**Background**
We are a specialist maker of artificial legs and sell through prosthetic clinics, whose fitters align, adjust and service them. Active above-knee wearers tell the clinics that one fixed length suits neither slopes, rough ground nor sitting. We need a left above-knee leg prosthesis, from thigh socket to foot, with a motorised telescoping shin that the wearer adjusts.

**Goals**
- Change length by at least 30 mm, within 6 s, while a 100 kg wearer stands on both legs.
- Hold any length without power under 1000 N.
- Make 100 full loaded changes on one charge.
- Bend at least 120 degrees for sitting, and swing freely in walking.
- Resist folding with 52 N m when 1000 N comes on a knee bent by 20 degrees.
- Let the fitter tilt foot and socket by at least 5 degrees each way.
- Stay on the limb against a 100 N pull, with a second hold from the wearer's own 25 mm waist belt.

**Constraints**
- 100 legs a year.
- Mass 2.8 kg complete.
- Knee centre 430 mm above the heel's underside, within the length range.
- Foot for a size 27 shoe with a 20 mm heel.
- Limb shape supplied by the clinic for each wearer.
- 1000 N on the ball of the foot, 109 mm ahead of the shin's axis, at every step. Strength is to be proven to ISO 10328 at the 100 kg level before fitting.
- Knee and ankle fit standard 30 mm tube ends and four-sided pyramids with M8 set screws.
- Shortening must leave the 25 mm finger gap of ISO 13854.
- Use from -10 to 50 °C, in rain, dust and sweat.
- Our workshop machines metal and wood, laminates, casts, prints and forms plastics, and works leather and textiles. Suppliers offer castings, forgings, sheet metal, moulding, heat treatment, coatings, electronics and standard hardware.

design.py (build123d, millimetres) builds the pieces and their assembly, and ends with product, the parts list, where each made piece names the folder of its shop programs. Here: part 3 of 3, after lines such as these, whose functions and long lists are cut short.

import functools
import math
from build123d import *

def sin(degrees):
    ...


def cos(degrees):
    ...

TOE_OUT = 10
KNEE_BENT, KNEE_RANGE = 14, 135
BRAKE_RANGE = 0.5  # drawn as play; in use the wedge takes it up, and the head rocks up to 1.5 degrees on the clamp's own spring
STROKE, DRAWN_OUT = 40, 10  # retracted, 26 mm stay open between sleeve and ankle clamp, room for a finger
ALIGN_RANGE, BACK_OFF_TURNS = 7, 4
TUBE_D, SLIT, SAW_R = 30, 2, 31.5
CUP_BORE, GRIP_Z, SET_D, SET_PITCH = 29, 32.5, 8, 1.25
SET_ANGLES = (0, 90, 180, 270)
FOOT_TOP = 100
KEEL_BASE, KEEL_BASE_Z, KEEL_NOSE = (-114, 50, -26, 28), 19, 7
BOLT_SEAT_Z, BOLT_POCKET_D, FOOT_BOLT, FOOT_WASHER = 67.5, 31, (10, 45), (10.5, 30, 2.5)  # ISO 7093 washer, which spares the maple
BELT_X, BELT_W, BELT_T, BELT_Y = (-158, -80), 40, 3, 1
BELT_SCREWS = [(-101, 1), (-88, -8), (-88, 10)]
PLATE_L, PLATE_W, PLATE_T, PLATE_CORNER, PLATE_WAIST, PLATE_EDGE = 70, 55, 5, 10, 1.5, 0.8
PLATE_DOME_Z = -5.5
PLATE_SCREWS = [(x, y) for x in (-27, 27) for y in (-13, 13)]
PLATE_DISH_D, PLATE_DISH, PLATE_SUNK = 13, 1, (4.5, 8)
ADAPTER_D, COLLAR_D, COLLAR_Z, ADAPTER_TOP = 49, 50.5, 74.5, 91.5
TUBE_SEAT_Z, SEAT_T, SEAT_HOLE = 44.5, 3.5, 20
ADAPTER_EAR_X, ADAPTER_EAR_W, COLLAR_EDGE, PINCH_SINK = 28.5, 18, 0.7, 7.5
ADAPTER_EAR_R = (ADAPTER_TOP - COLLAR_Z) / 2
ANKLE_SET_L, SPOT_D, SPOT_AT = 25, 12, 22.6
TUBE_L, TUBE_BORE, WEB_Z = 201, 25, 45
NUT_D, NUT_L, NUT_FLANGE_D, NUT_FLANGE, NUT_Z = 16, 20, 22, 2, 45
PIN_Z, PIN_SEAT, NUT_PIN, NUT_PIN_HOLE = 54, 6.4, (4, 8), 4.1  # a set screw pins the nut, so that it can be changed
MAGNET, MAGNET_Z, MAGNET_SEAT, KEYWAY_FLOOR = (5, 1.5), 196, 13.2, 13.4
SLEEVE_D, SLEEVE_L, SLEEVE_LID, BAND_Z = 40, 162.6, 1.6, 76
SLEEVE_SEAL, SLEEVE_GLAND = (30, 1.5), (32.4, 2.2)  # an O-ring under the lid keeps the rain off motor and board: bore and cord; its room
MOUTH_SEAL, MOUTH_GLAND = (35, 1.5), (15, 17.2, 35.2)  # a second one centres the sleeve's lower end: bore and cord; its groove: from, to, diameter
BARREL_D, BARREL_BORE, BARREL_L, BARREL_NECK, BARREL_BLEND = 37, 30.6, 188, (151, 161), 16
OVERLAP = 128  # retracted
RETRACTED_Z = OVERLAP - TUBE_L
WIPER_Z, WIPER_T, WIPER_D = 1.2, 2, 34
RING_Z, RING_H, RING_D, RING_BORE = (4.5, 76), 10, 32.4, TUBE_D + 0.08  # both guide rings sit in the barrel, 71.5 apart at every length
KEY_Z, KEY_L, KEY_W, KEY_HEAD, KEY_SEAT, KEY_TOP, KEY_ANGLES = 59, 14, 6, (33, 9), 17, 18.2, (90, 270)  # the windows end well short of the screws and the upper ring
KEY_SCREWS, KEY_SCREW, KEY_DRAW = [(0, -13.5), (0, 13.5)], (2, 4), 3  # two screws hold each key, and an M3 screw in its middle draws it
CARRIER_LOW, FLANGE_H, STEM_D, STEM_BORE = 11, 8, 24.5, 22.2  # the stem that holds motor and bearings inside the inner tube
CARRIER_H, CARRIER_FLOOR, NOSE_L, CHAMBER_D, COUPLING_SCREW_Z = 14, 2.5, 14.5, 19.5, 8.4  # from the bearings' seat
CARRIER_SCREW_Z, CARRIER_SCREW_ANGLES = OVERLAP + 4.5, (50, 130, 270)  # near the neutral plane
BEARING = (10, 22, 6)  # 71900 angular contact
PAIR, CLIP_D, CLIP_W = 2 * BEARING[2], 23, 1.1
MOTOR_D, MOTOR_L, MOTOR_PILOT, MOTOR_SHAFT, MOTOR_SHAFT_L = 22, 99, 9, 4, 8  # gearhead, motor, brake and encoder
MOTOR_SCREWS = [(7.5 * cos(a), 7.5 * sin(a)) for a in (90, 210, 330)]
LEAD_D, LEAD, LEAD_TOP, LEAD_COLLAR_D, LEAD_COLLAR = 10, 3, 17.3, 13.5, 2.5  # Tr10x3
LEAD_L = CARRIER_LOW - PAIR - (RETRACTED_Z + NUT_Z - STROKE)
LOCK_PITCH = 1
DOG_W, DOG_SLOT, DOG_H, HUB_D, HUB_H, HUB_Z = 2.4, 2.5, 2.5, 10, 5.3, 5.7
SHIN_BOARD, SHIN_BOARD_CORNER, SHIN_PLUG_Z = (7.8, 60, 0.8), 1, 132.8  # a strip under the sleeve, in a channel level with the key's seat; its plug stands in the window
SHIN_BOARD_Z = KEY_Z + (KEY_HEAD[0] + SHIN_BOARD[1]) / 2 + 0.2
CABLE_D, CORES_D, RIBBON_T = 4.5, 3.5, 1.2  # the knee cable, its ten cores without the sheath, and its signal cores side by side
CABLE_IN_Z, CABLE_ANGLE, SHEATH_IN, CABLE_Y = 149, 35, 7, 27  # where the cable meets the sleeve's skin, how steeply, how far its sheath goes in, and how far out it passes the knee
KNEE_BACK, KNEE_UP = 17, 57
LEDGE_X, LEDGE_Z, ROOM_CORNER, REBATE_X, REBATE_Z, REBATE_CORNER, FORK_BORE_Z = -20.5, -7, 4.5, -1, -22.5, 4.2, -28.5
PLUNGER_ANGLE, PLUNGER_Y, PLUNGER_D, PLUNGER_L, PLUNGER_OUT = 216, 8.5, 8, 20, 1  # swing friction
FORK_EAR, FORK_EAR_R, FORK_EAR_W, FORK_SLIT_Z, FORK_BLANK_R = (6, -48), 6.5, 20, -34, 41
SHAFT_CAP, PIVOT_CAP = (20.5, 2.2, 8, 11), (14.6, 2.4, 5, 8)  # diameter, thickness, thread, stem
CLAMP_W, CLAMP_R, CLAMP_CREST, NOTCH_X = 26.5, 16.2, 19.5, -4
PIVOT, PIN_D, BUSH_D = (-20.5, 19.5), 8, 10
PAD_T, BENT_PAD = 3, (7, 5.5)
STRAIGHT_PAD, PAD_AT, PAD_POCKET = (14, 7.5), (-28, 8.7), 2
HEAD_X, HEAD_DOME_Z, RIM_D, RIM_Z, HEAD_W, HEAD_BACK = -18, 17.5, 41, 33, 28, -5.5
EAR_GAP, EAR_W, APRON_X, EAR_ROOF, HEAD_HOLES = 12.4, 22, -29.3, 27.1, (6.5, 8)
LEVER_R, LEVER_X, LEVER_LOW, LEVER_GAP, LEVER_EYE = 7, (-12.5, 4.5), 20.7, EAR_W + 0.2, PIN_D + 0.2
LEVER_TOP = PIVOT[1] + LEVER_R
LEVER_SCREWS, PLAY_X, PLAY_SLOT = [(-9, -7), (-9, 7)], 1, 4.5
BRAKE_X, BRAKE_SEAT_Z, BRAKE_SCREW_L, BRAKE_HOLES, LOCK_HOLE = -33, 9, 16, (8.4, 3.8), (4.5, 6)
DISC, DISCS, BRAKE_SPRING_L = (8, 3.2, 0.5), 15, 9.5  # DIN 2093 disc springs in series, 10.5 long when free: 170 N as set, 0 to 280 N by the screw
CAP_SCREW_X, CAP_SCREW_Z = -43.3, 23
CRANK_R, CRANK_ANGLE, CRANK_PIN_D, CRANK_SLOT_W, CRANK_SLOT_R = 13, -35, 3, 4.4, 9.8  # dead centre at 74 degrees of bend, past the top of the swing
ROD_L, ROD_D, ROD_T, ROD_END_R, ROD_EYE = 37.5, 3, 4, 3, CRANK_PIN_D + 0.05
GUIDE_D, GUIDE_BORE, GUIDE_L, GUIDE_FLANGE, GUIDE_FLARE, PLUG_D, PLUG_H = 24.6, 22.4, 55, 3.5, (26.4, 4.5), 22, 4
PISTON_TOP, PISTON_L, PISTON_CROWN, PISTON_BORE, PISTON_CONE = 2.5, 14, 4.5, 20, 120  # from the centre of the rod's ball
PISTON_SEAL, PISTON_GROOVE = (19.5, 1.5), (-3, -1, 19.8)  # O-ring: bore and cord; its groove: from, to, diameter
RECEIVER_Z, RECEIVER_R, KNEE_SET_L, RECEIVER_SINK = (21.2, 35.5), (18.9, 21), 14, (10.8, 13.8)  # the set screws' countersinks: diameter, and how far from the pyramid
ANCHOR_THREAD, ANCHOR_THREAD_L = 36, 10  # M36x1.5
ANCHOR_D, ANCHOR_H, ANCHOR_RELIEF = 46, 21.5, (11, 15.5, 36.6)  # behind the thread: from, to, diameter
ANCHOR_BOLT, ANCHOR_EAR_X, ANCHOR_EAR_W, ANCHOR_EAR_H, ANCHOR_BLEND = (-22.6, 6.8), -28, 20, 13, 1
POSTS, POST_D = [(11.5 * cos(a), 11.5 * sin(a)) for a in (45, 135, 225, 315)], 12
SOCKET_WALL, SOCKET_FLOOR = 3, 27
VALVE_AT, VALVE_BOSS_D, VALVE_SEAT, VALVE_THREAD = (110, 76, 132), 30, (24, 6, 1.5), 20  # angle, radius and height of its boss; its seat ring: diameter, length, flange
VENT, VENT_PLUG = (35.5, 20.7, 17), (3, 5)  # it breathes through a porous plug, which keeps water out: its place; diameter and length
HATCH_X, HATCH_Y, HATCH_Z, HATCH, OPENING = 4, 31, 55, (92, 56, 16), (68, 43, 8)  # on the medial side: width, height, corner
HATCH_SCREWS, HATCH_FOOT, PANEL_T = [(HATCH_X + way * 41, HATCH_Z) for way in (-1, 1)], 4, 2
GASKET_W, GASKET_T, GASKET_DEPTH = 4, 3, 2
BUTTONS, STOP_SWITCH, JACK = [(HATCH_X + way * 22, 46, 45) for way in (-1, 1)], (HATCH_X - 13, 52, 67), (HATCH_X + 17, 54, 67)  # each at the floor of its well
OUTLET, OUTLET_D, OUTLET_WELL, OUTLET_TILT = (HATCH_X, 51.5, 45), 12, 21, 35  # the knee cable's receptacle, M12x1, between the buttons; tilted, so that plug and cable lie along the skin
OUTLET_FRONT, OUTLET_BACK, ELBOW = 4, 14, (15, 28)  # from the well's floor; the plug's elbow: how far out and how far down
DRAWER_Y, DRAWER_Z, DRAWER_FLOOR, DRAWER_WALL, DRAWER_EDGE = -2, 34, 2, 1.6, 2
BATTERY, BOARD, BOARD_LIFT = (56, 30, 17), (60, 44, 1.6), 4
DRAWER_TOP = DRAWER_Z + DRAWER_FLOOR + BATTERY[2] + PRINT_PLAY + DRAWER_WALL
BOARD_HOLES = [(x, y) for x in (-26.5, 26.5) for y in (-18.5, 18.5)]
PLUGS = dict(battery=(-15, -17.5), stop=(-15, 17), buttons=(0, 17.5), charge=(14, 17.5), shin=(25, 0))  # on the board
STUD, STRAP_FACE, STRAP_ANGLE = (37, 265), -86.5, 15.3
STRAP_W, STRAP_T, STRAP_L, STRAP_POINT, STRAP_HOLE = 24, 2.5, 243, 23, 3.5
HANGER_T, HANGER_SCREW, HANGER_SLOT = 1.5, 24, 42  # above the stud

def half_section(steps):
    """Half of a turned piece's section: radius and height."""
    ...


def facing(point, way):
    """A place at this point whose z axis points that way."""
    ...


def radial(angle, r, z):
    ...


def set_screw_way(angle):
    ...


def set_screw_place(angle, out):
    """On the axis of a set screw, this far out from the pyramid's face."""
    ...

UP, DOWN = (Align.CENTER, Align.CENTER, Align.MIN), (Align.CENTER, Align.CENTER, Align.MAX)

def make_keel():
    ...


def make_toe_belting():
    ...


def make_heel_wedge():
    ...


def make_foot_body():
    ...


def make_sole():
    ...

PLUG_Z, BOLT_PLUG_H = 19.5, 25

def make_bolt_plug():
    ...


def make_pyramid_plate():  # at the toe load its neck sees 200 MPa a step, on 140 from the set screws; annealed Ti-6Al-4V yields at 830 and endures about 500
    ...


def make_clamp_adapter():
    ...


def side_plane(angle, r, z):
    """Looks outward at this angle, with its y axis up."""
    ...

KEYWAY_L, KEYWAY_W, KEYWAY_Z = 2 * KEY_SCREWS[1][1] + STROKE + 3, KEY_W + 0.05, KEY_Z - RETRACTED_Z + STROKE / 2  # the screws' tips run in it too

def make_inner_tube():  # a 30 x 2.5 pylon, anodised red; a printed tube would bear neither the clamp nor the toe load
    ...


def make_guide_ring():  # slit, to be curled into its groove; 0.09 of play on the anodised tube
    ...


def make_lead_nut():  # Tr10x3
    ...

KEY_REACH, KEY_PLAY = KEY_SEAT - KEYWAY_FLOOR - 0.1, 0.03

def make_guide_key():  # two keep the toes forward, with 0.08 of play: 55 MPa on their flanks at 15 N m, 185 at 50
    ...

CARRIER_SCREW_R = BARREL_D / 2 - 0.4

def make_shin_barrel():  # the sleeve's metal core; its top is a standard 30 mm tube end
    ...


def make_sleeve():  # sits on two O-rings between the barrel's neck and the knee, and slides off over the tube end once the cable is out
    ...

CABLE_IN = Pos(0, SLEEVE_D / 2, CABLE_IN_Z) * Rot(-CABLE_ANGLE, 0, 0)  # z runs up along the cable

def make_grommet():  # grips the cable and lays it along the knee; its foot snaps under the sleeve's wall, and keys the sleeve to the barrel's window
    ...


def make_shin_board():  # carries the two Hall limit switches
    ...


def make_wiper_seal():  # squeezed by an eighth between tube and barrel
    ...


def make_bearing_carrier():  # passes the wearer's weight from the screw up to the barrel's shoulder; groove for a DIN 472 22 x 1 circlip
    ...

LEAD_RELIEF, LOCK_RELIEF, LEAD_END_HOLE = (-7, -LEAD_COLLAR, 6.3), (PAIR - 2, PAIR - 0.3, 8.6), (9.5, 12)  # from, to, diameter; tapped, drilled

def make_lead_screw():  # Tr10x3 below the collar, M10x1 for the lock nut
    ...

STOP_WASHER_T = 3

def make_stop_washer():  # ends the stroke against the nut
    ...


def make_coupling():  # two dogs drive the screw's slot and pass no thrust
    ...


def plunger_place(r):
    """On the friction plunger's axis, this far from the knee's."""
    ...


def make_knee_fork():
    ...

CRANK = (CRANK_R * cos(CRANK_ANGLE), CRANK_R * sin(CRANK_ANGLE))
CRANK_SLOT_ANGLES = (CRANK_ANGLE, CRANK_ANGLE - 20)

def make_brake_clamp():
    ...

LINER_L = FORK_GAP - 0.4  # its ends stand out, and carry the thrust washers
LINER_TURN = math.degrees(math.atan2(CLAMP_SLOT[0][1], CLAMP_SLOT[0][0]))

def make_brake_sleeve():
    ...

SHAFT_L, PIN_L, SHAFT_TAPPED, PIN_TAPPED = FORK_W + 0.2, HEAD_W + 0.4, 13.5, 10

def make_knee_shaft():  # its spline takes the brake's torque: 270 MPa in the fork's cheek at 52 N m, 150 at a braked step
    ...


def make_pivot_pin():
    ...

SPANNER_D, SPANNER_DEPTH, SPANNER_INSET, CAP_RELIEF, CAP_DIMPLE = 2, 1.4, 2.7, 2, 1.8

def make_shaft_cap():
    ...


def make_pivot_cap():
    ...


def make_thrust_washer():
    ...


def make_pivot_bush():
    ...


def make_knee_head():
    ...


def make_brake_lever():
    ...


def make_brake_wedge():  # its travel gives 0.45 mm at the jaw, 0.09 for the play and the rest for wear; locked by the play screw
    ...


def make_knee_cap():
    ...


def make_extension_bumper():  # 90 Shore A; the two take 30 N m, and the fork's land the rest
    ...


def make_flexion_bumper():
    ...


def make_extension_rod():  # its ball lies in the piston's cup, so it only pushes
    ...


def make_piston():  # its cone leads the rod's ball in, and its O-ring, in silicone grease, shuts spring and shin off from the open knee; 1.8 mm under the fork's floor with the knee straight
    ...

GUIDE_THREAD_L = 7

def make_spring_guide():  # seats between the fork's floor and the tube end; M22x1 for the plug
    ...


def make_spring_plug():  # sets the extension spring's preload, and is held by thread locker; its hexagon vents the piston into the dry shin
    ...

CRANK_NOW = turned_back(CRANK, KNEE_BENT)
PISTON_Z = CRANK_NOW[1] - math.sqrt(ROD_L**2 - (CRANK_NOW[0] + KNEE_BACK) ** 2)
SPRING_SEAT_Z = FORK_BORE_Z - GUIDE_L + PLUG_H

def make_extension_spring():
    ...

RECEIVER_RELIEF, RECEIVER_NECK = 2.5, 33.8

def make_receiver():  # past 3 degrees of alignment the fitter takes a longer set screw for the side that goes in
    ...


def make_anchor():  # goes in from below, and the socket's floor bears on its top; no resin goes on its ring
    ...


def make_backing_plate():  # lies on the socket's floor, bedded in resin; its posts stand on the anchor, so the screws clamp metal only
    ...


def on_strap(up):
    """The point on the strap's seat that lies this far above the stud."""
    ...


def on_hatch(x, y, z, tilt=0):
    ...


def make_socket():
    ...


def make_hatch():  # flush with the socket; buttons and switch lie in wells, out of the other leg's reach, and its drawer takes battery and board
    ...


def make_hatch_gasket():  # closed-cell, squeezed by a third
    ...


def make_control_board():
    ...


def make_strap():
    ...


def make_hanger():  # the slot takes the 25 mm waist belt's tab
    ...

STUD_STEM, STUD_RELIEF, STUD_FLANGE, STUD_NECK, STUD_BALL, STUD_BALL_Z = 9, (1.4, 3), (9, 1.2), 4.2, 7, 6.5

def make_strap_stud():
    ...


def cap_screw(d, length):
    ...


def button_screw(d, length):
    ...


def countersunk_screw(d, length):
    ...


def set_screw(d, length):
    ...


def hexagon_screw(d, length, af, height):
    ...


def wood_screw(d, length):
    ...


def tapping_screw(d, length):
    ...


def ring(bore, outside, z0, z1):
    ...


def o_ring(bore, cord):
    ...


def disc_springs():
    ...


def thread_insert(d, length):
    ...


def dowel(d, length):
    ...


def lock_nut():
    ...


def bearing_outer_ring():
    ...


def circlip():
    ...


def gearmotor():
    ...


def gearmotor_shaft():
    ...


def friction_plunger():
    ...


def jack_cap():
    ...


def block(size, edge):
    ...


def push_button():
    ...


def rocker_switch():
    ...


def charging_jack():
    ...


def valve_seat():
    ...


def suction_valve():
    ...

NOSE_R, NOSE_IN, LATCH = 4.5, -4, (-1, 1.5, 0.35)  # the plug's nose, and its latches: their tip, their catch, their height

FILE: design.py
def receptacle():
    r, bore, (tip, catch, high) = OUTLET_D / 2, NOSE_R + 0.03, LATCH
    with BuildPart() as body:
        revolve(half_section([(0, -OUTLET_BACK), (r - 0.5, -OUTLET_BACK), (r - 0.5, -PANEL_T - 2), (r + 2, -PANEL_T - 2), (r + 2, -PANEL_T), (r, -PANEL_T), (r, OUTLET_FRONT, -0.4), (bore, OUTLET_FRONT, -0.4),
                              (bore, catch), (bore + high, catch), (bore + high, tip), (bore, tip), (bore, NOSE_IN), (0, NOSE_IN)]), Axis.Z)
    return body.part


def elbow_plug():
    (out, down), r, (tip, catch, high) = ELBOW, OUTLET_D / 2, LATCH
    with BuildPart() as plug:
        revolve(half_section([(NOSE_R - 0.6, OUTLET_FRONT), (NOSE_R - 0.6, NOSE_IN), (NOSE_R, NOSE_IN), (NOSE_R, tip), (NOSE_R + high, catch), (NOSE_R, catch), (NOSE_R, OUTLET_FRONT), (r, OUTLET_FRONT),
                              (r, out + r, 2), (0, out + r), (0, OUTLET_FRONT)]), Axis.Z)
        with Locations(facing((0, 0, out), (0, 1, 0))):
            Cylinder(r - 0.7, down / 2, align=UP)
            with Locations((0, 0, down / 2)):
                Cone(r - 1.2, CABLE_D / 2 + 1, down / 2, align=UP)
    return plug.part


def panel_nut(d):
    with BuildPart() as nut:
        with BuildSketch():
            RegularPolygon(d / 2 + 1.5, 6, major_radius=False)
            Circle(d / 2, mode=Mode.SUBTRACT)
        extrude(amount=2)
    return nut.part


# ---- Where the groups stand
ANKLE_Z = FOOT_TOP + PLATE_DOME_Z
TUBE_Z = ANKLE_Z + TUBE_SEAT_Z
MOUTH_Z = TUBE_Z - RETRACTED_Z + DRAWN_OUT
KNEE_Z = MOUTH_Z + BARREL_L - FORK_BORE_Z + GUIDE_FLANGE

FOOT = Rot(0, 0, TOE_OUT)
ANKLE, TUBE, SHIN, CARRIER = (Pos(0, 0, z) for z in (ANKLE_Z, TUBE_Z, MOUTH_Z, MOUTH_Z + CARRIER_LOW))
SHIN_PCB = SHIN * side_plane(90, KEY_SEAT, SHIN_BOARD_Z).location
KNEE = Pos(KNEE_BACK, 0, KNEE_Z)
THIGH = KNEE * Rot(0, KNEE_BENT, 0)
DOME = THIGH * Pos(HEAD_X, 0, HEAD_DOME_Z)
SOCKET = DOME * Pos(0, 0, RECEIVER_Z[1])
PCB = SOCKET * Pos(HATCH_X, DRAWER_Y, DRAWER_TOP + BOARD_LIFT)
KNEE_OUTLET = SOCKET * on_hatch(*OUTLET, OUTLET_TILT)
STRAP = SOCKET * Pos(on_strap(0)) * Rot(0, -STRAP_ANGLE, 0) * Rot(90, 0, 0)
FLIP, TO_NEAR, TO_FAR = Rot(180, 0, 0), Rot(90, 0, 0), Rot(-90, 0, 0)
BRAKE_SPRING_Z = BRAKE_SEAT_Z - BRAKE_SPRING_L


def across(x, z, y):
    """On a knee axis, looking outward on the side of y."""
    return Pos(x, y, z) * (TO_FAR if y > 0 else TO_NEAR)


if __name__ == "__main__":
    belt_screw, plate_screw, ankle_set_screw, knee_set_screw = wood_screw(3, 12), wood_screw(4, 25), set_screw(SET_D, ANKLE_SET_L), set_screw(SET_D, KNEE_SET_L)
    pinch_bolt, motor_screw, short_screw, lever_screw = cap_screw(6, 20), cap_screw(2, 6), countersunk_screw(3, 8), countersunk_screw(3, 10)

    inner_ring, outer_ring, guide_ring, guide_key, key_screw = ring(BEARING[0], 13.8, 0, BEARING[2]), bearing_outer_ring(), make_guide_ring(), make_guide_key(), countersunk_screw(*KEY_SCREW)
    shaft_cap, pivot_cap, thrust_washer, pivot_bush = make_shaft_cap(), make_pivot_cap(), make_thrust_washer(), make_pivot_bush()
    extension_bumper, flexion_bumper, button = make_extension_bumper(), make_flexion_bumper(), push_button()
    insert_m3, insert_m4 = thread_insert(3, 4), thread_insert(4, 5)
    anchor_screw, hatch_screw, board_screw = button_screw(6, 16), cap_screw(3, 8), tapping_screw(2.2, 6.5)
    rod_angle = math.degrees(math.asin((CRANK_NOW[0] + KNEE_BACK) / ROD_L))
    assembly = Compound(children=[
        FOOT * make_keel(),  # Keel-1
        FOOT * Pos(0, 0, KEEL_BASE_Z - BELT_T) * make_toe_belting(),  # Toe belting-1
        *[FOOT * Pos(x, y, KEEL_BASE_Z - BELT_T) * FLIP * belt_screw for x, y in BELT_SCREWS],  # Belting screw
        FOOT * make_foot_body(),  # Foot body-1
        FOOT * make_heel_wedge(),  # Heel wedge-1
        FOOT * make_sole(),  # Sole-1
        Pos(0, 0, FOOT_TOP) * make_pyramid_plate(),  # Pyramid plate-1
        *[Pos(x, y, FOOT_TOP + PLATE_T - PLATE_DISH) * plate_screw for x, y in PLATE_SCREWS],  # Plate screw
        Pos(0, 0, BOLT_SEAT_Z) * ring(*FOOT_WASHER[:2], -FOOT_WASHER[2], 0),  # Foot washer-1
        Pos(0, 0, BOLT_SEAT_Z - FOOT_WASHER[2]) * FLIP * cap_screw(*FOOT_BOLT),  # Foot bolt-1
        Pos(0, 0, PLUG_Z) * make_bolt_plug(),  # Bolt plug-1
        ANKLE * make_clamp_adapter(),  # Clamp adapter-1
        *[ANKLE * set_screw_place(a, ANKLE_SET_L) * ankle_set_screw for a in SET_ANGLES],  # Ankle set screw
        ANKLE * across(ADAPTER_EAR_X, ADAPTER_TOP - ADAPTER_EAR_R, ADAPTER_EAR_W / 2) * cap_screw(6, 18),  # Ankle pinch bolt-1
        TUBE * make_inner_tube(),  # Inner tube-1
        TUBE * Pos(0, 0, NUT_Z) * make_lead_nut(),  # Lead nut-1
        TUBE * radial(90, PIN_SEAT + NUT_PIN[1], PIN_Z) * set_screw(*NUT_PIN),  # Nut pin-1
        TUBE * radial(90, MAGNET_SEAT, MAGNET_Z) * dowel(*MAGNET),  # Limit magnet-1
        SHIN * make_shin_barrel(),  # Shin barrel-1
        *[SHIN * Pos(0, 0, z + 0.1) * guide_ring for z in RING_Z],  # Guide ring
        SHIN * Pos(0, 0, WIPER_Z) * make_wiper_seal(),  # Wiper seal-1
        *[SHIN * side_plane(a, KEY_SEAT, KEY_Z).location * guide_key for a in KEY_ANGLES],  # Guide key
        *[SHIN * side_plane(a, KEY_TOP, KEY_Z).location * Pos(*xy) * key_screw for a in KEY_ANGLES for xy in KEY_SCREWS],  # Key screw
        SHIN * Pos(0, 0, SLEEVE_L - SLEEVE_LID - SLEEVE_SEAL[1] / 2) * o_ring(*SLEEVE_SEAL),  # Sleeve seal-1
        SHIN * Pos(0, 0, sum(MOUTH_GLAND[:2]) / 2) * o_ring(*MOUTH_SEAL),  # Mouth seal-1
        SHIN * make_sleeve(),  # Sleeve-1
        SHIN_PCB * make_shin_board(),  # Shin board-1
        SHIN * CABLE_IN * make_grommet(),  # Grommet-1
        CARRIER * make_bearing_carrier(),  # Bearing carrier-1
        *[SHIN * radial(a, CARRIER_SCREW_R, CARRIER_SCREW_Z) * short_screw for a in CARRIER_SCREW_ANGLES],  # Carrier screw
        *[CARRIER * Pos(0, 0, -k * BEARING[2]) * outer_ring for k in (2, 1)],  # Bearing outer ring
        *[CARRIER * Pos(0, 0, -k * BEARING[2]) * inner_ring for k in (2, 1)],  # Bearing inner ring
        CARRIER * Pos(0, 0, -PAIR - 1.05) * circlip(),  # Circlip-1
        CARRIER * Pos(0, 0, -PAIR) * make_lead_screw(),  # Lead screw-1
        CARRIER * lock_nut(),  # Lock nut-1
        CARRIER * Pos(0, 0, -PAIR - LEAD_L - STOP_WASHER_T) * make_stop_washer(),  # Stop washer-1
        CARRIER * Pos(0, 0, -PAIR - LEAD_L - STOP_WASHER_T) * FLIP * countersunk_screw(4, 10),  # Stop screw-1
        CARRIER * Pos(0, 0, HUB_Z) * make_coupling(),  # Coupling-1
        CARRIER * radial(270, 4.5, COUPLING_SCREW_Z) * set_screw(3, 3),  # Coupling screw-1
        CARRIER * Pos(0, 0, CARRIER_H) * gearmotor(),  # Gearmotor-1
        CARRIER * Pos(0, 0, CARRIER_H) * gearmotor_shaft(),  # Gearmotor shaft-1
        *[CARRIER * Pos(x, y, CARRIER_H - CARRIER_FLOOR) * FLIP * motor_screw for x, y in MOTOR_SCREWS],  # Motor screw
        KNEE * make_knee_fork(),  # Knee fork-1
        KNEE * across(*FORK_EAR, -FORK_EAR_W / 2) * pinch_bolt,  # Knee pinch bolt-1
        KNEE * TO_FAR * make_knee_shaft(),  # Knee shaft-1
        *[KNEE * across(0, 0, way * SHAFT_L / 2) * Rot(0, 0, 134) * shaft_cap for way in (-1, 1)],  # Shaft cap
        KNEE * plunger_place(CLAMP_R) * friction_plunger(),  # Friction plunger-1
        *[KNEE * Pos(REBATE_X, way * 7, REBATE_Z + BENT_PAD[1] / 2) * Rot(0, 90, 90) * flexion_bumper for way in (-1, 1)],  # Flexion bumper
        KNEE * Pos(-KNEE_BACK, 0, FORK_BORE_Z) * make_spring_guide(),  # Spring guide-1
        KNEE * Pos(-KNEE_BACK, 0, FORK_BORE_Z - GUIDE_L) * make_spring_plug(),  # Spring plug-1
        KNEE * Pos(-KNEE_BACK, 0, SPRING_SEAT_Z) * make_extension_spring(),  # Extension spring-1
        KNEE * Pos(-KNEE_BACK, 0, PISTON_Z) * make_piston(),  # Piston-1
        KNEE * Pos(-KNEE_BACK, 0, PISTON_Z + sum(PISTON_GROOVE[:2]) / 2) * o_ring(*PISTON_SEAL),  # Piston seal-1
        KNEE * Pos(CRANK_NOW[0], 0, CRANK_NOW[1]) * Rot(0, rod_angle, 0) * make_extension_rod(),  # Extension rod-1
        THIGH * make_brake_clamp(),  # Brake clamp-1
        THIGH * Pos(0, LINER_L / 2, 0) * TO_NEAR * Rot(0, 0, LINER_TURN) * make_brake_sleeve(),  # Brake sleeve-1
        *[THIGH * across(0, 0, way * (CLAMP_W / 2 + 0.05)) * thrust_washer for way in (-1, 1)],  # Thrust washer
        THIGH * Pos(CRANK[0], 12, CRANK[1]) * TO_NEAR * dowel(CRANK_PIN_D, 24),  # Crank pin-1
        *[THIGH * Pos(PAD_AT[0], way * PAD_AT[1], LEDGE_Z) * extension_bumper for way in (-1, 1)],  # Extension bumper
        THIGH * Pos(PIVOT[0], 0, PIVOT[1]) * TO_FAR * make_pivot_pin(),  # Pivot pin-1
        THIGH * Pos(PIVOT[0], 0, PIVOT[1] - PIN_D / 2 + 0.015 - 8) * FLIP * set_screw(4, 8),  # Pin lock screw-1
        *[THIGH * across(*PIVOT, way * PIN_L / 2) * Rot(0, 0, 148) * pivot_cap for way in (-1, 1)],  # Pivot cap
        THIGH * Pos(BRAKE_X, 0, BRAKE_SPRING_Z) * disc_springs(),  # Brake spring-1
        THIGH * Pos(BRAKE_X, 0, BRAKE_SPRING_Z) * FLIP * cap_screw(3, BRAKE_SCREW_L),  # Brake screw-1
        THIGH * make_knee_head(),  # Knee head-1
        *[THIGH * across(*PIVOT, way * EAR_GAP / 2) * pivot_bush for way in (-1, 1)],  # Pivot bush
        THIGH * make_brake_lever(),  # Brake lever-1
        *[THIGH * Pos(x, y, LEVER_LOW) * FLIP * lever_screw for x, y in LEVER_SCREWS],  # Lever screw
        THIGH * make_brake_wedge(),  # Brake wedge-1
        THIGH * Pos(PLAY_X, 0, LEVER_TOP) * hexagon_screw(4, 10, 7, 2.8),  # Play screw-1
        THIGH * make_knee_cap(),  # Knee cap-1
        THIGH * facing((CAP_SCREW_X, 0, CAP_SCREW_Z), (-1, 0, 0)) * lever_screw,  # Knee cap screw-1
        DOME * make_receiver(),  # Receiver-1
        *[DOME * set_screw_place(a, KNEE_SET_L) * knee_set_screw for a in SET_ANGLES],  # Socket set screw
        SOCKET * make_anchor(),  # Anchor-1
        SOCKET * across(*ANCHOR_BOLT, -ANCHOR_EAR_W / 2) * cap_screw(5, 20),  # Anchor pinch bolt-1
        SOCKET * make_socket(),  # Socket-1
        SOCKET * Pos(0, 0, SOCKET_FLOOR) * make_backing_plate(),  # Backing plate-1
        *[SOCKET * Pos(x, y, ANCHOR_RELIEF[1]) * FLIP * anchor_screw for x, y in POSTS],  # Anchor screw
        SOCKET * radial(*VALVE_AT) * valve_seat(),  # Valve seat-1
        SOCKET * radial(*VALVE_AT) * suction_valve(),  # Suction valve-1
        SOCKET * Pos(VENT) * dowel(VENT_PLUG[0] + 0.08, VENT_PLUG[1]),  # Vent plug-1
        SOCKET * make_hatch(),  # Hatch-1
        SOCKET * on_hatch(HATCH_X, HATCH_Y - GASKET_DEPTH, HATCH_Z) * make_hatch_gasket(),  # Hatch gasket-1
        *[SOCKET * on_hatch(x, HATCH_Y, z) * insert_m3 for x, z in HATCH_SCREWS],  # Insert M3
        *[SOCKET * on_hatch(x, HATCH_Y + HATCH_FOOT, z) * hatch_screw for x, z in HATCH_SCREWS],  # Hatch screw
        SOCKET * Pos(HATCH_X, DRAWER_Y, DRAWER_Z + DRAWER_FLOOR) * block(BATTERY, 2),  # Battery-1
        PCB * make_control_board(),  # Control board-1
        *[PCB * Pos(x, y, BOARD[2]) * board_screw for x, y in BOARD_HOLES],  # Board screw
        *[SOCKET * on_hatch(*at) * button for at in BUTTONS],  # Length button
        SOCKET * on_hatch(*STOP_SWITCH) * rocker_switch(),  # Stop switch-1
        SOCKET * on_hatch(*JACK) * charging_jack(),  # Charging jack-1
        SOCKET * on_hatch(*JACK) * Pos(0, 0, -PANEL_T - 2) * panel_nut(8),  # Jack nut-1
        SOCKET * on_hatch(*JACK) * jack_cap(),  # Jack cap-1
        KNEE_OUTLET * receptacle(),  # Knee receptacle-1
        KNEE_OUTLET * panel_nut(OUTLET_D),  # Receptacle nut-1
        KNEE_OUTLET * elbow_plug(),  # Knee plug-1
        *[STRAP * Pos(0, up, proud) * insert_m4 for up, proud in ((0, 0), (HANGER_SCREW, STRAP_T))],  # Insert M4
        STRAP * make_strap(),  # Strap-1
        STRAP * Pos(0, 0, STRAP_T) * make_hanger(),  # Hanger-1
        STRAP * Pos(0, 0, STRAP_T + HANGER_T) * make_strap_stud(),  # Strap stud-1
        STRAP * Pos(0, HANGER_SCREW, STRAP_T + HANGER_T) * button_screw(4, 6),  # Hanger screw-1
    ])


    def made(name, material, finish=None, **more):
        return {name: {"folder": name.lower().replace(" ", "_"), "material": material, **({"finish": finish} if finish else {}), **more}}

    def thread(male, d, pitch, start, end):
        return {"male": male, "d": d, "pitch": pitch, "from": list(start), "to": list(end)}

    def copies(name, count):
        return [f"{name}-{k + 1}" for k in range(count)]

    def at(place, *point):
        return [round(v, 3) for v in (place * Pos(*point)).position]

    def way(place, *direction):
        return [round(v, 4) for v in (place * Pos(*direction)).position - place.position]

    def put(*names, source=None, travel=30, **more):
        return {"put": list(names), **({"from": source, "travel": travel} if source else {}), **more}

    def set_screws(joint, body, place, turns):
        return [{"name": f"{joint} screw {k + 1}", "type": "screw", "on": body, "moves": f"{joint} screw {k + 1}", "at": at(place, *set_screw_place(a, 0).position), "axis": way(place, *set_screw_way(a)),
                 "pitch": SET_PITCH, "range": [0, 360 * turns], "comes_out": True} for k, a in enumerate(SET_ANGLES)]

    def alignment(joint, on, moves, place, pair):
        return {"name": f"{joint} alignment", "type": "ball", "on": on, "moves": moves, "at": at(place, 0, 0, 0), "axis": way(place, 0, 0, 1), "holds_by": pair,
                "range": {"tilt": [-ALIGN_RANGE, ALIGN_RANGE], "lean": [-ALIGN_RANGE, ALIGN_RANGE], "turn": [-2, 2]}, "after": {f"{joint} screw {k + 1}": 360 * BACK_OFF_TURNS for k in range(4)}}

    def lead(d, finish, *points):
        return {"d": d, "finish": finish, "through": [[body, at(place, *point), way(place, *direction)] for body, place, point, direction in points]}

    def flanks(datums, width, *places):
        return {"general": "ISO 2768-mK", "datums": datums, "features": [{"at": [side * width / 2, y, z], "place": 0.02} for y, z in places for side in (-1, 1)]}

    def plug(name, pin=0):
        return ("socket", PCB, (PLUGS[name][0] + 2 * pin, PLUGS[name][1], BOARD[2] + 6), (0, 0, -1))

    def under_grommet(x):
        return ("upper shin", SHIN * CABLE_IN, (x / 2, 0, -SHEATH_IN), BACK_Z), ("upper shin", SHIN, (x, TUBE_BORE / 2 - 1, OVERLAP + FLANGE_H - 0.7), (0, -1, -0.4))

    def terminal(part, x, z):
        return ("socket", SOCKET * on_hatch(*part), (x, 0, z), (0, 0, -1))

    SKIN, BLUE, BLACK, STEEL = "#c39570 plastic", "#5884a5 plastic", "#141214 anodised", "stainless steel"
    LACQUER = "#c39570 paint"
    X, Y, Z, BACK_X, BACK_Y, BACK_Z = [1, 0, 0], [0, 1, 0], [0, 0, 1], [-1, 0, 0], [0, -1, 0], [0, 0, -1]
    THIGH_UP, THIGH_DOWN, THIGH_FRONT, THIGH_BACK = (way(THIGH, *v) for v in (Z, BACK_Z, BACK_X, X))
    VALVE_OUT, OUTLET_OUT = way(SOCKET * radial(*VALVE_AT), *Z), way(KNEE_OUTLET, *Z)
    GEARMOTOR = "DC gear motor 22 mm, 12 V 20 W, 2.3 A, 53:1, 200 rpm, 0.9 N m, with Hall encoder, 12 V 2 W power-off brake and plug lead"
    POLES = ((-1, "red rubber"), (1, "black rubber"))
    ALIGNED = {"ankle alignment.tilt": 0}  # the set screws keep the foot as aligned while the leg is used
    ANGULAR = "angular contact ball bearing 71900 AC, 10 x 22 x 6"
    product = {
        "name": "Above-knee leg prosthesis with motorised telescoping shin",
        "yearly": 100,
        "pieces": {
            **made("Keel", "maple", "maple"), **made("Toe belting", "rubber NR", "black rubber"), **made("Foot body", "foam", SKIN), **made("Sole", "foam", SKIN),
            **made("Heel wedge", "foam", "white plastic"), **made("Bolt plug", "foam", SKIN),
            **made("Pyramid plate", "titanium Ti-6Al-4V"), **made("Clamp adapter", "aluminium 6061-T6", "aluminium"),
            **made("Inner tube", "aluminium 7075-T6", "#d0080c anodised"), **made("Guide ring", "acetal (POM)", "white plastic", flexible=True),
            **made("Lead nut", "phosphor bronze", threads=[thread(False, LEAD_D, LEAD, (0, 0, 0), (0, 0, NUT_L))]), **made("Guide key", "phosphor bronze"),
            **made("Shin barrel", "aluminium 7075-T6", BLACK), **made("Sleeve", "PETG", BLUE), **made("Wiper seal", "felt", "grey felt"),
            **made("Grommet", "silicone", "#5884a5 rubber"), **made("Shin board", "FR4"), **made("Bearing carrier", "aluminium 7075-T6"),
            **made("Lead screw", "stainless steel 303", threads=[thread(True, LEAD_D, LEAD, (0, 0, -LEAD_L), (0, 0, LEAD_RELIEF[0])), thread(True, LEAD_D, LOCK_PITCH, (0, 0, LOCK_RELIEF[1]), (0, 0, LEAD_TOP))]),
            **made("Stop washer", "stainless steel 303"), **made("Coupling", "stainless steel 303"),
            **made("Knee fork", "aluminium 7075-T6", BLACK), **made("Brake clamp", "alloy steel 42CrMo4", "#141214 paint"), **made("Knee head", "titanium Ti-6Al-4V", "#141214 paint"),
            **made("Knee shaft", "stainless steel 420", threads=[thread(False, 8, 1.25, (0, 0, end * SHAFT_L / 2), (0, 0, end * (SHAFT_L / 2 - SHAFT_TAPPED))) for end in (-1, 1)]),
            **made("Pivot pin", "stainless steel 420", threads=[thread(False, 5, 0.8, (0, 0, end * PIN_L / 2), (0, 0, end * (PIN_L / 2 - PIN_TAPPED))) for end in (-1, 1)]),
            **made("Shaft cap", "stainless steel 303", threads=[thread(True, 8, 1.25, (0, 0, -CAP_RELIEF), (0, 0, -SHAFT_CAP[3]))]),
            **made("Pivot cap", "stainless steel 303", threads=[thread(True, 5, 0.8, (0, 0, -CAP_RELIEF), (0, 0, -PIVOT_CAP[3]))]),
            **made("Thrust washer", "acetal (POM)", "black plastic"), **made("Brake sleeve", "phosphor bronze"), **made("Pivot bush", "phosphor bronze"),
            **made("Brake lever", "stainless steel 420", "blackened steel"), **made("Brake wedge", "stainless steel 420", "blackened steel"), **made("Knee cap", "PA12", "#dcab6e plastic"),
            **made("Extension bumper", "rubber NBR", "dark grey rubber"), **made("Flexion bumper", "rubber NBR", "black rubber"),
            **made("Extension rod", "phosphor bronze"), **made("Piston", "acetal (POM)", "white plastic"),
            **made("Spring guide", "aluminium 6061-T6", threads=[thread(False, PLUG_D, 1, (0, 0, -GUIDE_L), (0, 0, GUIDE_THREAD_L - GUIDE_L))]),
            **made("Spring plug", "aluminium 7075-T6", threads=[thread(True, PLUG_D, 1, (0, 0, 0), (0, 0, PLUG_H))]),
            **made("Extension spring", "spring steel VDSiCr"),
            **made("Receiver", "stainless steel 420", threads=[thread(True, ANCHOR_THREAD, 1.5, (0, 0, RECEIVER_Z[1] + RECEIVER_RELIEF), (0, 0, RECEIVER_Z[1] + ANCHOR_THREAD_L))]),
            **made("Anchor", "aluminium 7075-T6", "#8c8a84 anodised", threads=[thread(False, ANCHOR_THREAD, 1.5, (0, 0, 0), (0, 0, ANCHOR_RELIEF[0]))]), **made("Backing plate", "aluminium 7075-T6", "aluminium"),
            **made("Socket", "PA12", LACQUER), **made("Hatch", "PA12", LACQUER), **made("Hatch gasket", "foam", "black rubber"), **made("Control board", "FR4"),
            **made("Strap", "leather", "#c9b9a0 plastic"), **made("Hanger", "stainless steel 304"), **made("Strap stud", "stainless steel 303", threads=[thread(True, 4, 0.7, (0, 0, -STUD_RELIEF[0]), (0, 0, -STUD_STEM))]),
            "Belting screw": {"bought": "WOOD 3x12", "finish": STEEL}, "Plate screw": {"bought": "WOOD 4x25", "finish": STEEL},
            "Foot washer": {"bought": "large washer ISO 7093 M10, 10.5 x 30 x 2.5", "material": "stainless steel 304", "grams": 12}, "Foot bolt": {"bought": "ISO4762 M10x45", "finish": STEEL},
            "Ankle set screw": {"bought": "ISO4026 M8x25", "finish": STEEL}, "Socket set screw": {"bought": "ISO4026 M8x14", "finish": "blackened steel"},
            "Ankle pinch bolt": {"bought": "ISO4762 M6x18", "finish": STEEL}, "Knee pinch bolt": {"bought": "ISO4762 M6x20", "finish": STEEL},
            "Anchor pinch bolt": {"bought": "ISO4762 M5x20", "finish": STEEL},
            "Nut pin": {"bought": "ISO4026 M4x8", "finish": STEEL}, "Key screw": {"bought": "ISO10642 M2x4", "finish": STEEL}, "Limit magnet": {"bought": "MAGNET 5x1.5"},
            "Crank pin": {"bought": "hardened dowel pin ISO 8734 C1, 3 m6 x 24", "material": "stainless steel 420", "grams": 1.3},
            "Carrier screw": {"bought": "ISO10642 M3x8"}, **{name: {"bought": "ISO10642 M3x10"} for name in ("Lever screw", "Knee cap screw")},
            "Stop screw": {"bought": "ISO10642 M4x10"}, "Coupling screw": {"bought": "ISO4026 M3x3"}, "Pin lock screw": {"bought": "ISO4026 M4x8"},
            "Motor screw": {"bought": "ISO4762 M2x6"}, "Brake screw": {"bought": "ISO4762 M3x16"}, "Play screw": {"bought": "ISO4017 M4x10", "finish": STEEL},
            "Lock nut": {"bought": "ISO4035 M10x1"}, "Anchor screw": {"bought": "ISO7380 M6x16"}, "Hanger screw": {"bought": "ISO7380 M4x6", "finish": STEEL},
            "Board screw": {"bought": "TAPPING 2.2x6.5"},
            "Insert M3": {"bought": "INSERT M3x4"}, "Insert M4": {"bought": "INSERT M4x5"}, "Hatch screw": {"bought": "ISO4762 M3x8", "finish": STEEL},
            "Piston seal": {"bought": "ORING 19.5x1.5", "material": "rubber NBR"}, "Sleeve seal": {"bought": "ORING 30x1.5", "material": "rubber EPDM"}, "Mouth seal": {"bought": "ORING 35x1.5", "material": "rubber EPDM"},
            "Brake spring": {"bought": "15 disc springs DIN 2093 8 x 3.2 x 0.5, stainless, stacked in series", "material": "stainless spring steel 301", "grams": 2.5},
            "Valve seat": {"bought": "seat ring M20x1.5 for a prosthetic suction valve, to bond in", "material": "aluminium 6061-T6", "finish": "aluminium", "grams": 3.5,
                           "threads": [thread(False, VALVE_THREAD, 1.5, (0, 0, -VALVE_SEAT[1]), (0, 0, VALVE_SEAT[2]))]},
            "Suction valve": {"bought": "one-way suction valve M20x1.5 for prosthetic sockets, with its seal and release button", "material": "acetal (POM)", "finish": SKIN, "grams": 6,
                              "threads": [thread(True, VALVE_THREAD, 1.5, (0, 0, -VALVE_SEAT[1]), (0, 0, VALVE_SEAT[2]))]},
            "Vent plug": {"bought": "porous vent plug, water-repellent, to press into a 3 mm hole", "material": "PTFE", "finish": "white plastic", "grams": 0.05},
            "Knee receptacle": {"bought": "push-pull panel socket, size 1, 10 poles, 4 A, IP68, M12x1, mounted from behind", "material": "brass C360", "finish": "chrome", "grams": 8,
                                "threads": [thread(True, OUTLET_D, 1, (0, 0, -PANEL_T), (0, 0, OUTLET_FRONT))]},
            "Receptacle nut": {"bought": "panel nut M12x1, 15 AF x 2", "material": "brass C360", "finish": "chrome", "grams": 1.4, "threads": [thread(False, OUTLET_D, 1, (0, 0, 0), (0, 0, 2))]},
            "Knee plug": {"bought": "push-pull elbow plug, size 1, 10 poles, 4 A, IP68, keyed, overmoulded on 4.5 mm cable", "material": "PA6", "finish": "black plastic", "grams": 10},
            "Circlip": {"bought": "circlip DIN 472 22x1", "material": "spring steel", "finish": "blackened steel", "grams": 1, "flexible": True},
            "Bearing outer ring": {"bought": ANGULAR, "material": "bearing steel 100Cr6", "grams": 6}, "Bearing inner ring": {"bought": ANGULAR, "material": "bearing steel 100Cr6", "grams": 3},
            "Gearmotor": {"bought": GEARMOTOR, "finish": "steel", "grams": 160, "threads": [thread(False, 2, 0.4, (x, y, 0), (x, y, 4.5)) for x, y in MOTOR_SCREWS]},
            "Gearmotor shaft": {"bought": GEARMOTOR, "finish": "steel", "grams": 1.3},
            "Friction plunger": {"bought": "spring plunger M8 x 20, acetal pin, 3 mm stroke, 40 to 100 N, with thread lock", "material": "stainless steel 303", "grams": 5,
                                 "threads": [thread(True, PLUNGER_D, 1.25, (0, 0, PLUNGER_OUT), (0, 0, PLUNGER_OUT + PLUNGER_L))]},
            "Battery": {"bought": "lithium polymer battery 11.1 V 0.5 Ah, 5 A, with protection and balancing board and thermistor", "finish": "blue plastic", "grams": 48},
            "Length button": {"bought": "snap-in push button switch 10 mm, sealed IP67, momentary, 24 V 0.1 A", "material": "PA6", "finish": "black plastic", "grams": 2},
            "Stop switch": {"bought": "snap-in rocker switch 19 x 13, sealed IP65, 12 V 10 A", "material": "PA6", "finish": "black plastic", "grams": 4}, "Charging jack": {"bought": "JACK 5.5x2.1"},
            "Jack cap": {"bought": "sealing cap for a 5.5 x 2.1 jack", "material": "silicone", "finish": "black rubber", "grams": 0.4},
            "Jack nut": {"bought": "panel nut M8x1, 11 AF x 2", "material": "brass C360", "grams": 1, "threads": [thread(False, 8, 1, (0, 0, 0), (0, 0, 2))]},
        },
        "bodies": {
            "foot": ["Keel-1"],
            "lower shin": ["Clamp adapter-1", "Ankle pinch bolt-1", "Inner tube-1", "Lead nut-1", "Nut pin-1", "Limit magnet-1"],
            "upper shin": ["Shin barrel-1", *copies("Guide ring", 2), "Wiper seal-1", *copies("Guide key", 2), *copies("Key screw", 4), "Sleeve seal-1", "Mouth seal-1", "Sleeve-1",
                           "Shin board-1", "Grommet-1", "Bearing carrier-1", *copies("Carrier screw", 3), *copies("Bearing outer ring", 2), "Circlip-1", "Gearmotor-1", *copies("Motor screw", 3),
                           "Knee fork-1", "Knee pinch bolt-1", "Knee shaft-1", *copies("Shaft cap", 2), "Friction plunger-1", *copies("Flexion bumper", 2), "Spring guide-1", "Spring plug-1", "Extension spring-1"],
            "lead screw": ["Lead screw-1", *copies("Bearing inner ring", 2), "Lock nut-1", "Stop washer-1", "Stop screw-1", "Coupling-1", "Coupling screw-1", "Gearmotor shaft-1"],
            "brake clamp": ["Brake clamp-1", "Brake sleeve-1", *copies("Thrust washer", 2), "Crank pin-1", *copies("Extension bumper", 2), "Pivot pin-1", "Pin lock screw-1", *copies("Pivot cap", 2), "Brake spring-1"],
            "extension rod": ["Extension rod-1"], "piston": ["Piston-1", "Piston seal-1"],
            "knee head": ["Knee head-1", *copies("Pivot bush", 2), "Brake lever-1", *copies("Lever screw", 2), "Brake wedge-1", "Play screw-1", "Brake screw-1", "Knee cap-1", "Knee cap screw-1"],
            "socket": ["Socket-1", "Receiver-1", "Anchor-1", "Anchor pinch bolt-1", "Backing plate-1", *copies("Anchor screw", 4), "Valve seat-1", "Suction valve-1", "Vent plug-1", "Hatch-1", "Hatch gasket-1", *copies("Insert M3", 2),
                       *copies("Hatch screw", 2), "Battery-1", "Control board-1", *copies("Board screw", 4), *copies("Length button", 2), "Stop switch-1", "Charging jack-1", "Jack nut-1", "Jack cap-1",
                       "Knee receptacle-1", "Receptacle nut-1", "Knee plug-1", *copies("Insert M4", 2), "Strap-1", "Hanger-1", "Strap stud-1", "Hanger screw-1"],
            **{f"{joint} screw {k + 1}": [f"{joint.title()} set screw-{k + 1}"] for joint in ("ankle", "socket") for k in range(4)},
        },

        # Every screw in metal, the caps and the lock nut take removable thread locker. Set screws M8 and foot bolt: 15 N m; knee and ankle pinch bolts, A4-80, and anchor screws: 8 N m; anchor pinch bolt: 5 N m.
        # Spring plug, friction plunger (0.3 to 0.6 N m), brake screw and brake wedge are the fitter's settings, drawn as set; the plug's glue is its thread locker, the guide's and the brake sleeve's a retaining compound
        # Lead screw, nut, bearings, keys and guide rings run in a PTFE synthetic grease, NLGI 2. For service the cable, the sleeve and the keys come off, and the inner tube is drawn once the stop screw is out.
        # The rod's eye and the pivot bushes take a smear of the same grease, at assembly and at each service; none goes on the knee shaft.
        "joins": [
            ["Foot body-1", "Keel-1", "overmould"], ["Sole-1", "Foot body-1", "glue"], ["Heel wedge-1", "Keel-1", "glue"], ["Bolt plug-1", "Sole-1", "press"],
            ["Clamp adapter-1", "Inner tube-1", "clamp"], ["Limit magnet-1", "Inner tube-1", "glue"],
            *[[name, "Shin barrel-1", "snap"] for name in copies("Guide ring", 2)], ["Circlip-1", "Bearing carrier-1", "snap"],
            ["Shin board-1", "Shin barrel-1", "glue"], ["Grommet-1", "Sleeve-1", "snap"], ["Knee fork-1", "Shin barrel-1", "clamp"], ["Spring guide-1", "Knee fork-1", "glue"], ["Spring plug-1", "Spring guide-1", "glue"],
            *[[name, "Knee fork-1", "glue"] for name in copies("Flexion bumper", 2)], *[[name, "Brake clamp-1", "glue"] for name in copies("Extension bumper", 2)],
            ["Brake sleeve-1", "Brake clamp-1", "glue"], ["Crank pin-1", "Brake clamp-1", "press"], *[[name, "Knee head-1", "press"] for name in copies("Pivot bush", 2)],
            ["Backing plate-1", "Socket-1", "glue"], ["Valve seat-1", "Socket-1", "glue"], *[[name, "Socket-1", "press"] for name in ("Vent plug-1", *copies("Insert M4", 2), *copies("Insert M3", 2))],
            *[[name, "Hatch-1", "snap"] for name in ("Battery-1", "Stop switch-1", *copies("Length button", 2))], ["Jack cap-1", "Charging jack-1", "press"], ["Knee plug-1", "Knee receptacle-1", "snap"],
        ],
        "joints": [
            alignment("ankle", "foot", "lower shin", ANKLE, ["Ankle set screw-1", "Pyramid plate-1"]), *set_screws("ankle", "lower shin", ANKLE, 19),
            {"name": "shin length", "type": "slide", "on": "lower shin", "moves": "upper shin", "at": at(SHIN, 0, 0, (sum(RING_Z) + RING_H) / 2), "axis": Z, "range": [-DRAWN_OUT, STROKE - DRAWN_OUT]},
            {"name": "lead screw", "type": "hinge", "on": "upper shin", "moves": "lead screw", "at": at(CARRIER, 0, 0, -BEARING[2]), "axis": Z},
            {"name": "knee", "type": "hinge", "on": "upper shin", "moves": "brake clamp", "at": at(KNEE, 0, 0, 0), "axis": Y, "range": [-KNEE_BENT, KNEE_RANGE - KNEE_BENT], "holds_by": "load", "after": ALIGNED},
            {"name": "crank", "type": "hinge", "on": "brake clamp", "moves": "extension rod", "at": at(THIGH, CRANK[0], 0, CRANK[1]), "axis": Y},
            {"name": "piston", "type": "slide", "on": "upper shin", "moves": "piston", "at": at(KNEE, -KNEE_BACK, 0, PISTON_Z), "axis": Z},
            {"name": "brake", "type": "hinge", "on": "brake clamp", "moves": "knee head", "at": at(THIGH, PIVOT[0], 0, PIVOT[1]), "axis": Y, "range": [0, BRAKE_RANGE]},
            alignment("socket", "knee head", "socket", DOME, ["Socket set screw-1", "Knee head-1"]), *set_screws("socket", "socket", DOME, 12),
        ],
        "stops": [
            {"joint": "shin length", "at": -DRAWN_OUT, "between": ["Bearing carrier-1", "Inner tube-1"]}, {"joint": "shin length", "at": STROKE - DRAWN_OUT, "between": ["Stop washer-1", "Lead nut-1"]},
            {"joint": "knee", "at": -KNEE_BENT, "between": ["Extension bumper-1", "Knee fork-1"]}, {"joint": "knee", "at": KNEE_RANGE - KNEE_BENT, "between": ["Brake clamp-1", "Flexion bumper-1"]},
            {"joint": "brake", "at": 0, "between": ["Knee head-1", "Brake clamp-1"]}, {"joint": "brake", "at": BRAKE_RANGE, "between": ["Brake wedge-1", "Brake clamp-1"]},
        ],
        "loops": [{"between": ["extension rod", "piston"], "at": at(KNEE, -KNEE_BACK, 0, PISTON_Z), "axis": Z, "type": "ball"}],
        "couples": [{"follows": "lead screw", "drive": "shin length", "ratio": 360 / LEAD, "between": ["Lead screw-1", "Lead nut-1"]}],
        "springs": [
            {"copy": "Extension spring-1", "from": ["upper shin", at(KNEE, -KNEE_BACK, 0, SPRING_SEAT_Z)], "to": ["piston", at(KNEE, -KNEE_BACK, 0, PISTON_Z - PISTON_CROWN)]},
            {"copy": "Brake spring-1", "from": ["knee head", at(THIGH, BRAKE_X, 0, BRAKE_SPRING_Z)], "to": ["brake clamp", at(THIGH, BRAKE_X, 0, BRAKE_SEAT_Z)]},
        ],
        # The Tr10x3 screw takes 1.26 N mm a newton at a friction of 0.17, and the wiper drags 30 N: 0.9 N m leave 680 N, and 1.09 N m at the current limit 830 N.
        # A wearer of 100 kg on both legs asks 490 N, and the guide rings, at a friction of 0.2, add 140 N with that load 50 mm ahead and 300 N with it on the ball of the foot.
        # The screw's 6.4 degree lead locks it at rest; the motor's brake, shut without power, keeps it from creeping under the shocks of walking.
        "drives": [{"joint": "shin length", "by": ["Gearmotor-1", "Gearmotor shaft-1"], "rated": 680, "peak": 830, "speed": 10, "brake": True}],
        # Supply: the battery gives 11.1 V, 3 A at most, through the board's 3 A fuse and the stop switch, which so cuts the drive and shuts the brake; the board's regulator makes 5 V, 40 mA. Power plugs and cores bear 3 A.
        # Charging: the jack takes 15 to 19 V, behind its own fuse and a diode; the board's charger gives 0.15 A up to 12.6 V, and only while the battery's thermistor reads 0 to 40 C.
        # Gearmotor: 2.3 A rated, from an H-bridge of four 30 V power transistors; the controller reads its shunt, chops at 2.8 A and stops a stall; two 0.34 mm2 cores of the knee cable. Brake: 11.1 V, 0.17 A from its own transistor; two cores.
        # Encoder: 5 V, two channels to the controller; four cores. Limit switches: on the shin board, on the encoder's 5 V; each shuts the H-bridge's high side for its own direction; two cores.
        # Knee cable: one harness with its elbow plug and the grommet. It lies along the socket's underside and the knee's medial cheek, close by the axis, so that bending asks 6 mm of slack at most; it plugs into the hatch, so the socket comes off without opening a lead.
        # Under the grommet its cores part to two plugs, on the motor's back and under the shin board; both are mated through the barrel's top before the knee goes on. The receptacle's own lead plugs into the control board.
        # Buttons: to the controller, two leads each; the shin moves once a button has been held for half a second, and only while it is held.
        "cables": [
            lead(CABLE_D, "black rubber", ("socket", KNEE_OUTLET, (0, ELBOW[1], ELBOW[0]), Y), ("upper shin", KNEE, (-14, CABLE_Y, -30), (-0.15, -0.08, -1)),
                 ("upper shin", KNEE, (-KNEE_BACK, CABLE_Y - 2, -KNEE_UP), BACK_Z), ("upper shin", SHIN * CABLE_IN, (0, 0, 1), BACK_Z), ("upper shin", SHIN * CABLE_IN, (0, 0, -SHEATH_IN), BACK_Z)),
            lead(CORES_D, "grey rubber", ("socket", KNEE_OUTLET, (0, 0, -OUTLET_BACK), BACK_Z), ("socket", SOCKET, (HATCH_X + 8, 25, 67), (0.6, -0.7, 0.7)), ("socket", SOCKET, (HATCH_X + 21, 9, 78), (0.5, -1, 0)), plug("shin")),
            *[lead(1.3, colour, *under_grommet(side * 1.4), ("upper shin", CARRIER, (side * 1.4, 0, CARRIER_H + MOTOR_L), BACK_Z)) for side, colour in POLES],
            lead(RIBBON_T, "grey rubber", *under_grommet(0), ("upper shin", CARRIER, (0, -3, CARRIER_H + MOTOR_L), BACK_Z)),
            lead(RIBBON_T, "grey rubber", *under_grommet(2.8), ("upper shin", SHIN, (5, 4, SHIN_PLUG_Z + 1.5), BACK_Y), ("upper shin", SHIN, (0.5, -0.5, SHIN_PLUG_Z + 1.5), BACK_X),
                 ("upper shin", SHIN, (-4, 4, SHIN_PLUG_Z + 1), Y), ("upper shin", SHIN, (0, KEY_SEAT - 3, SHIN_PLUG_Z), Y)),
            *[lead(1.3, colour, ("socket", SOCKET, (HATCH_X + PLUGS["battery"][0] + 2.5 * pin, DRAWER_Y - BATTERY[1] / 2, 48), BACK_Y),
                   ("socket", SOCKET, (HATCH_X + PLUGS["battery"][0] + 2.5 * pin, DRAWER_Y - BOARD[1] / 2 - 4, 60), Z), plug("battery", 1.25 * pin))
              for pin, colour in ((-1, "red rubber"), (0, "white rubber"), (1, "black rubber"))],
            *[lead(1.3, "red rubber", terminal(STOP_SWITCH, side * 3.5, -17), plug("stop", side * 0.6)) for side, _ in POLES],
            *[lead(1.2, colour, terminal(JACK, side * 1.5, -13), plug("charge", side / 2)) for side, colour in POLES],
            *[lead(1, "yellow rubber", terminal(button_at, side * 2.2, -19), ("socket", SOCKET, (HATCH_X + 4 * k - 2 + side, DRAWER_Y + BOARD[1] / 2 + 3, 62), Z), plug("buttons", 2 * k - 1 + side / 2))
              for k, button_at in enumerate(BUTTONS) for side, _ in POLES],
        ],
        "order": [
            put("Keel-1"), put("Toe belting-1", source=BACK_Z), put(*copies("Belting screw", len(BELT_SCREWS)), source=BACK_Z), put("Foot body-1", in_place="poured"), put("Heel wedge-1", source=BACK_Z, travel=80),
            put("Pyramid plate-1", source=Z), put(*copies("Plate screw", 4), source=Z, travel=40), put("Foot washer-1", source=BACK_Z, travel=70), put("Foot bolt-1", source=BACK_Z, travel=120),
            put("Sole-1", source=BACK_Z, travel=50), put("Bolt plug-1", source=BACK_Z, travel=50),
            put("Clamp adapter-1", source=Z), *[put(f"Ankle set screw-{k + 1}", source=way(ANKLE, *set_screw_way(a))) for k, a in enumerate(SET_ANGLES)],
            {"group": "inner tube", "steps": [put("Inner tube-1"), put("Lead nut-1", source=Z, travel=165), put("Nut pin-1", source=Y, travel=15), put("Limit magnet-1", source=Y, travel=10)]},
            {"group": "spindle", "steps": [put("Lead screw-1"), *[put(f"Bearing inner ring-{k}", f"Bearing outer ring-{k}", source=Z) for k in (1, 2)], put("Lock nut-1", source=Z)]},
            {"group": "drive", "steps": [
                put("Bearing carrier-1"), put("Gearmotor-1", "Gearmotor shaft-1", source=Z, travel=125), put(*copies("Motor screw", 3), source=BACK_Z, travel=40), put("Coupling-1", source=BACK_Z),
                put("Coupling screw-1", source=BACK_Y), put("@spindle", source=BACK_Z), put("Circlip-1", source=BACK_Z, travel=80)]},
            {"group": "shin", "steps": [
                put("Shin barrel-1"), put("Guide ring-2", source=BACK_Z, travel=95), put("Guide ring-1", source=BACK_Z), put("Wiper seal-1", source=BACK_Z, travel=10), put("@drive", source=BACK_Z, travel=145),
                *[put(f"Carrier screw-{k + 1}", source=[cos(a), sin(a), 0], travel=15) for k, a in enumerate(CARRIER_SCREW_ANGLES)],
                put("@inner tube", source=BACK_Z, travel=195), put("Stop washer-1", source=BACK_Z), put("Stop screw-1", source=BACK_Z),
                put("Guide key-1", source=Y, travel=15), put("Guide key-2", source=BACK_Y, travel=15), put("Key screw-1", "Key screw-2", source=Y, travel=15), put("Key screw-3", "Key screw-4", source=BACK_Y, travel=15),
                put("Shin board-1", source=Y, travel=15), put("Mouth seal-1", source=BACK_Z, travel=100), put("Sleeve seal-1", source=Z, travel=35), put("Sleeve-1", source=Z, travel=200), put("Grommet-1", source=Y, travel=15)]},
            put("@shin", source=Z, travel=60), put("Ankle pinch bolt-1", source=Y, travel=40),
            {"group": "head", "steps": [put("Knee head-1"), put("Pivot bush-1", source=BACK_Y, travel=15), put("Pivot bush-2", source=Y, travel=15), put("Brake lever-1", source=THIGH_BACK, travel=40),
                                        put(*copies("Lever screw", 2), source=THIGH_DOWN), put("Brake wedge-1", source=THIGH_BACK), put("Play screw-1", path=[way(THIGH, 0, 0, 5), way(THIGH, 25, 0, 0)])]},
            {"group": "brake", "steps": [
                put("Brake clamp-1"), put("Brake sleeve-1", source=BACK_Y), put(*copies("Extension bumper", 2), source=THIGH_DOWN, travel=10), put("Extension rod-1", source=way(THIGH, cos(CRANK_SLOT_ANGLES[1]), 0, sin(CRANK_SLOT_ANGLES[1]))),
                put("Crank pin-1", source=BACK_Y), put("@head", path=[way(THIGH, 0, 0, 4), way(THIGH, -2, 0, 0), way(THIGH, 0, 0, 45)]), put("Pivot pin-1", source=BACK_Y, travel=35), put("Pin lock screw-1", source=THIGH_DOWN, travel=60),
                put("Pivot cap-1", source=BACK_Y, travel=15), put("Pivot cap-2", source=Y, travel=15), put("Brake spring-1", source=THIGH_DOWN), put("Brake screw-1", source=THIGH_DOWN, travel=40),
                put("Thrust washer-1", source=BACK_Y, travel=10), put("Thrust washer-2", source=Y, travel=10)]},
            {"group": "piston", "steps": [put("Piston-1"), put("Piston seal-1", source=Z, travel=10)]},
            {"group": "assist", "steps": [put("Spring guide-1"), put("Spring plug-1", source=BACK_Z, travel=15), put("Extension spring-1", source=Z, travel=60), put("@piston", source=Z)]},
            {"group": "knee", "steps": [
                put("Knee fork-1"), put(*copies("Flexion bumper", 2), source=X), put("@brake", source=Z, travel=60), put("Knee shaft-1", source=Y, travel=50),
                put("Shaft cap-1", source=BACK_Y, travel=15), put("Shaft cap-2", source=Y, travel=15), put("Friction plunger-1", source=[cos(PLUNGER_ANGLE), 0, sin(PLUNGER_ANGLE)]), put("@assist", source=BACK_Z, travel=35)]},
            put("@knee", source=Z, travel=60), put("Knee pinch bolt-1", source=BACK_Y, travel=40), put("Knee cap-1", source=THIGH_FRONT), put("Knee cap screw-1", source=THIGH_FRONT),
            {"group": "electrics", "steps": [
                put("Hatch-1"), put("Knee receptacle-1", path=[way(KNEE_OUTLET, 0, 0, -8), [0, -5, 0], way(THIGH, 0, 0, 14), [0, -70, 0]]), put("Receptacle nut-1", source=OUTLET_OUT),
                put(*copies("Length button", 2), "Stop switch-1", "Charging jack-1", source=Y, travel=45), put("Jack nut-1", source=BACK_Y, travel=85), put("Jack cap-1", source=Y, travel=20),
                put("Control board-1", source=THIGH_UP), put(*copies("Board screw", 4), source=THIGH_UP), put("Battery-1", source=BACK_Y, travel=45)]},
            {"group": "socket", "steps": [
                put("Socket-1"), put(*copies("Insert M3", 2), source=Y, travel=45), put(*copies("Insert M4", 2), source=BACK_Y, travel=15), put("Vent plug-1", source=THIGH_DOWN),
                put("Backing plate-1", path=[way(THIGH, 0, 0, 16), [0, 100, 0]]), put("Anchor-1", source=THIGH_DOWN), put(*copies("Anchor screw", 4), source=THIGH_DOWN, travel=40),
                put("Receiver-1", source=THIGH_DOWN, travel=15), put("Anchor pinch bolt-1", source=BACK_Y, travel=40), put("Valve seat-1", source=VALVE_OUT), put("Suction valve-1", source=VALVE_OUT),
                put("Hatch gasket-1", source=Y, travel=45), put("@electrics", source=Y, travel=100), put(*copies("Hatch screw", 2), source=Y, travel=45),
                put("Strap-1", source=BACK_Y), put("Hanger-1", source=BACK_Y), put("Strap stud-1", "Hanger screw-1", source=BACK_Y)]},
            put("@socket", source=THIGH_UP), *[put(f"Socket set screw-{k + 1}", source=way(DOME, *set_screw_way(a))) for k, a in enumerate(SET_ANGLES)], put("Knee plug-1", source=OUTLET_OUT),
        ],
        "show": [{"move": {**ALIGNED, **move}, "seconds": seconds} for move, seconds in (
            ({"knee": -KNEE_BENT, "shin length": STROKE - DRAWN_OUT}, 3), ({"knee": 0, "brake": BRAKE_RANGE}, 0.6), ({"knee": 90 - KNEE_BENT, "brake": 0}, 1.2),
            ({"shin length": -DRAWN_OUT}, 4), ({"knee": 0, "shin length": 0}, 1.2))],
        # Both keys bear at once, so their flanks, windows and keyways are held close.
        "tolerances": {
            "Inner tube": flanks([[TUBE_D / 2, 0, KEYWAY_Z], [TUBE_D / 2 - 1, 0, 0]], KEYWAY_W, *((way * (KEYWAY_FLOOR + 0.6), KEYWAY_Z) for way in (-1, 1))),
            "Shin barrel": flanks([[RING_D / 2, 0, RING_Z[0] + RING_H / 2], [TUBE_D / 2 - 1, 0, OVERLAP + FLANGE_H]], KEY_W, *((way * (KEY_SEAT - 1), KEY_Z) for way in (-1, 1))),
            "Guide key": flanks([[(KEY_W + KEY_HEAD[1]) / 4, 0, 0]], KEY_W - KEY_PLAY, (0, -KEY_REACH / 2)),
        },
        "carries": [{"on": ["Socket-1"], "newtons": 1000}],
        "stands": False,
        "spec": {"grams": 2800, "volts": 11.1, "celsius": [-10, 50],
                 "loads": [{"on": "Keel-1", "newtons": 1000, "way": Z, "at": at(FOOT, KEEL_BASE[0] + 5, 0, KEEL_BASE_Z)}, {"joint": "knee", "newton_metres": 52}]},
    }
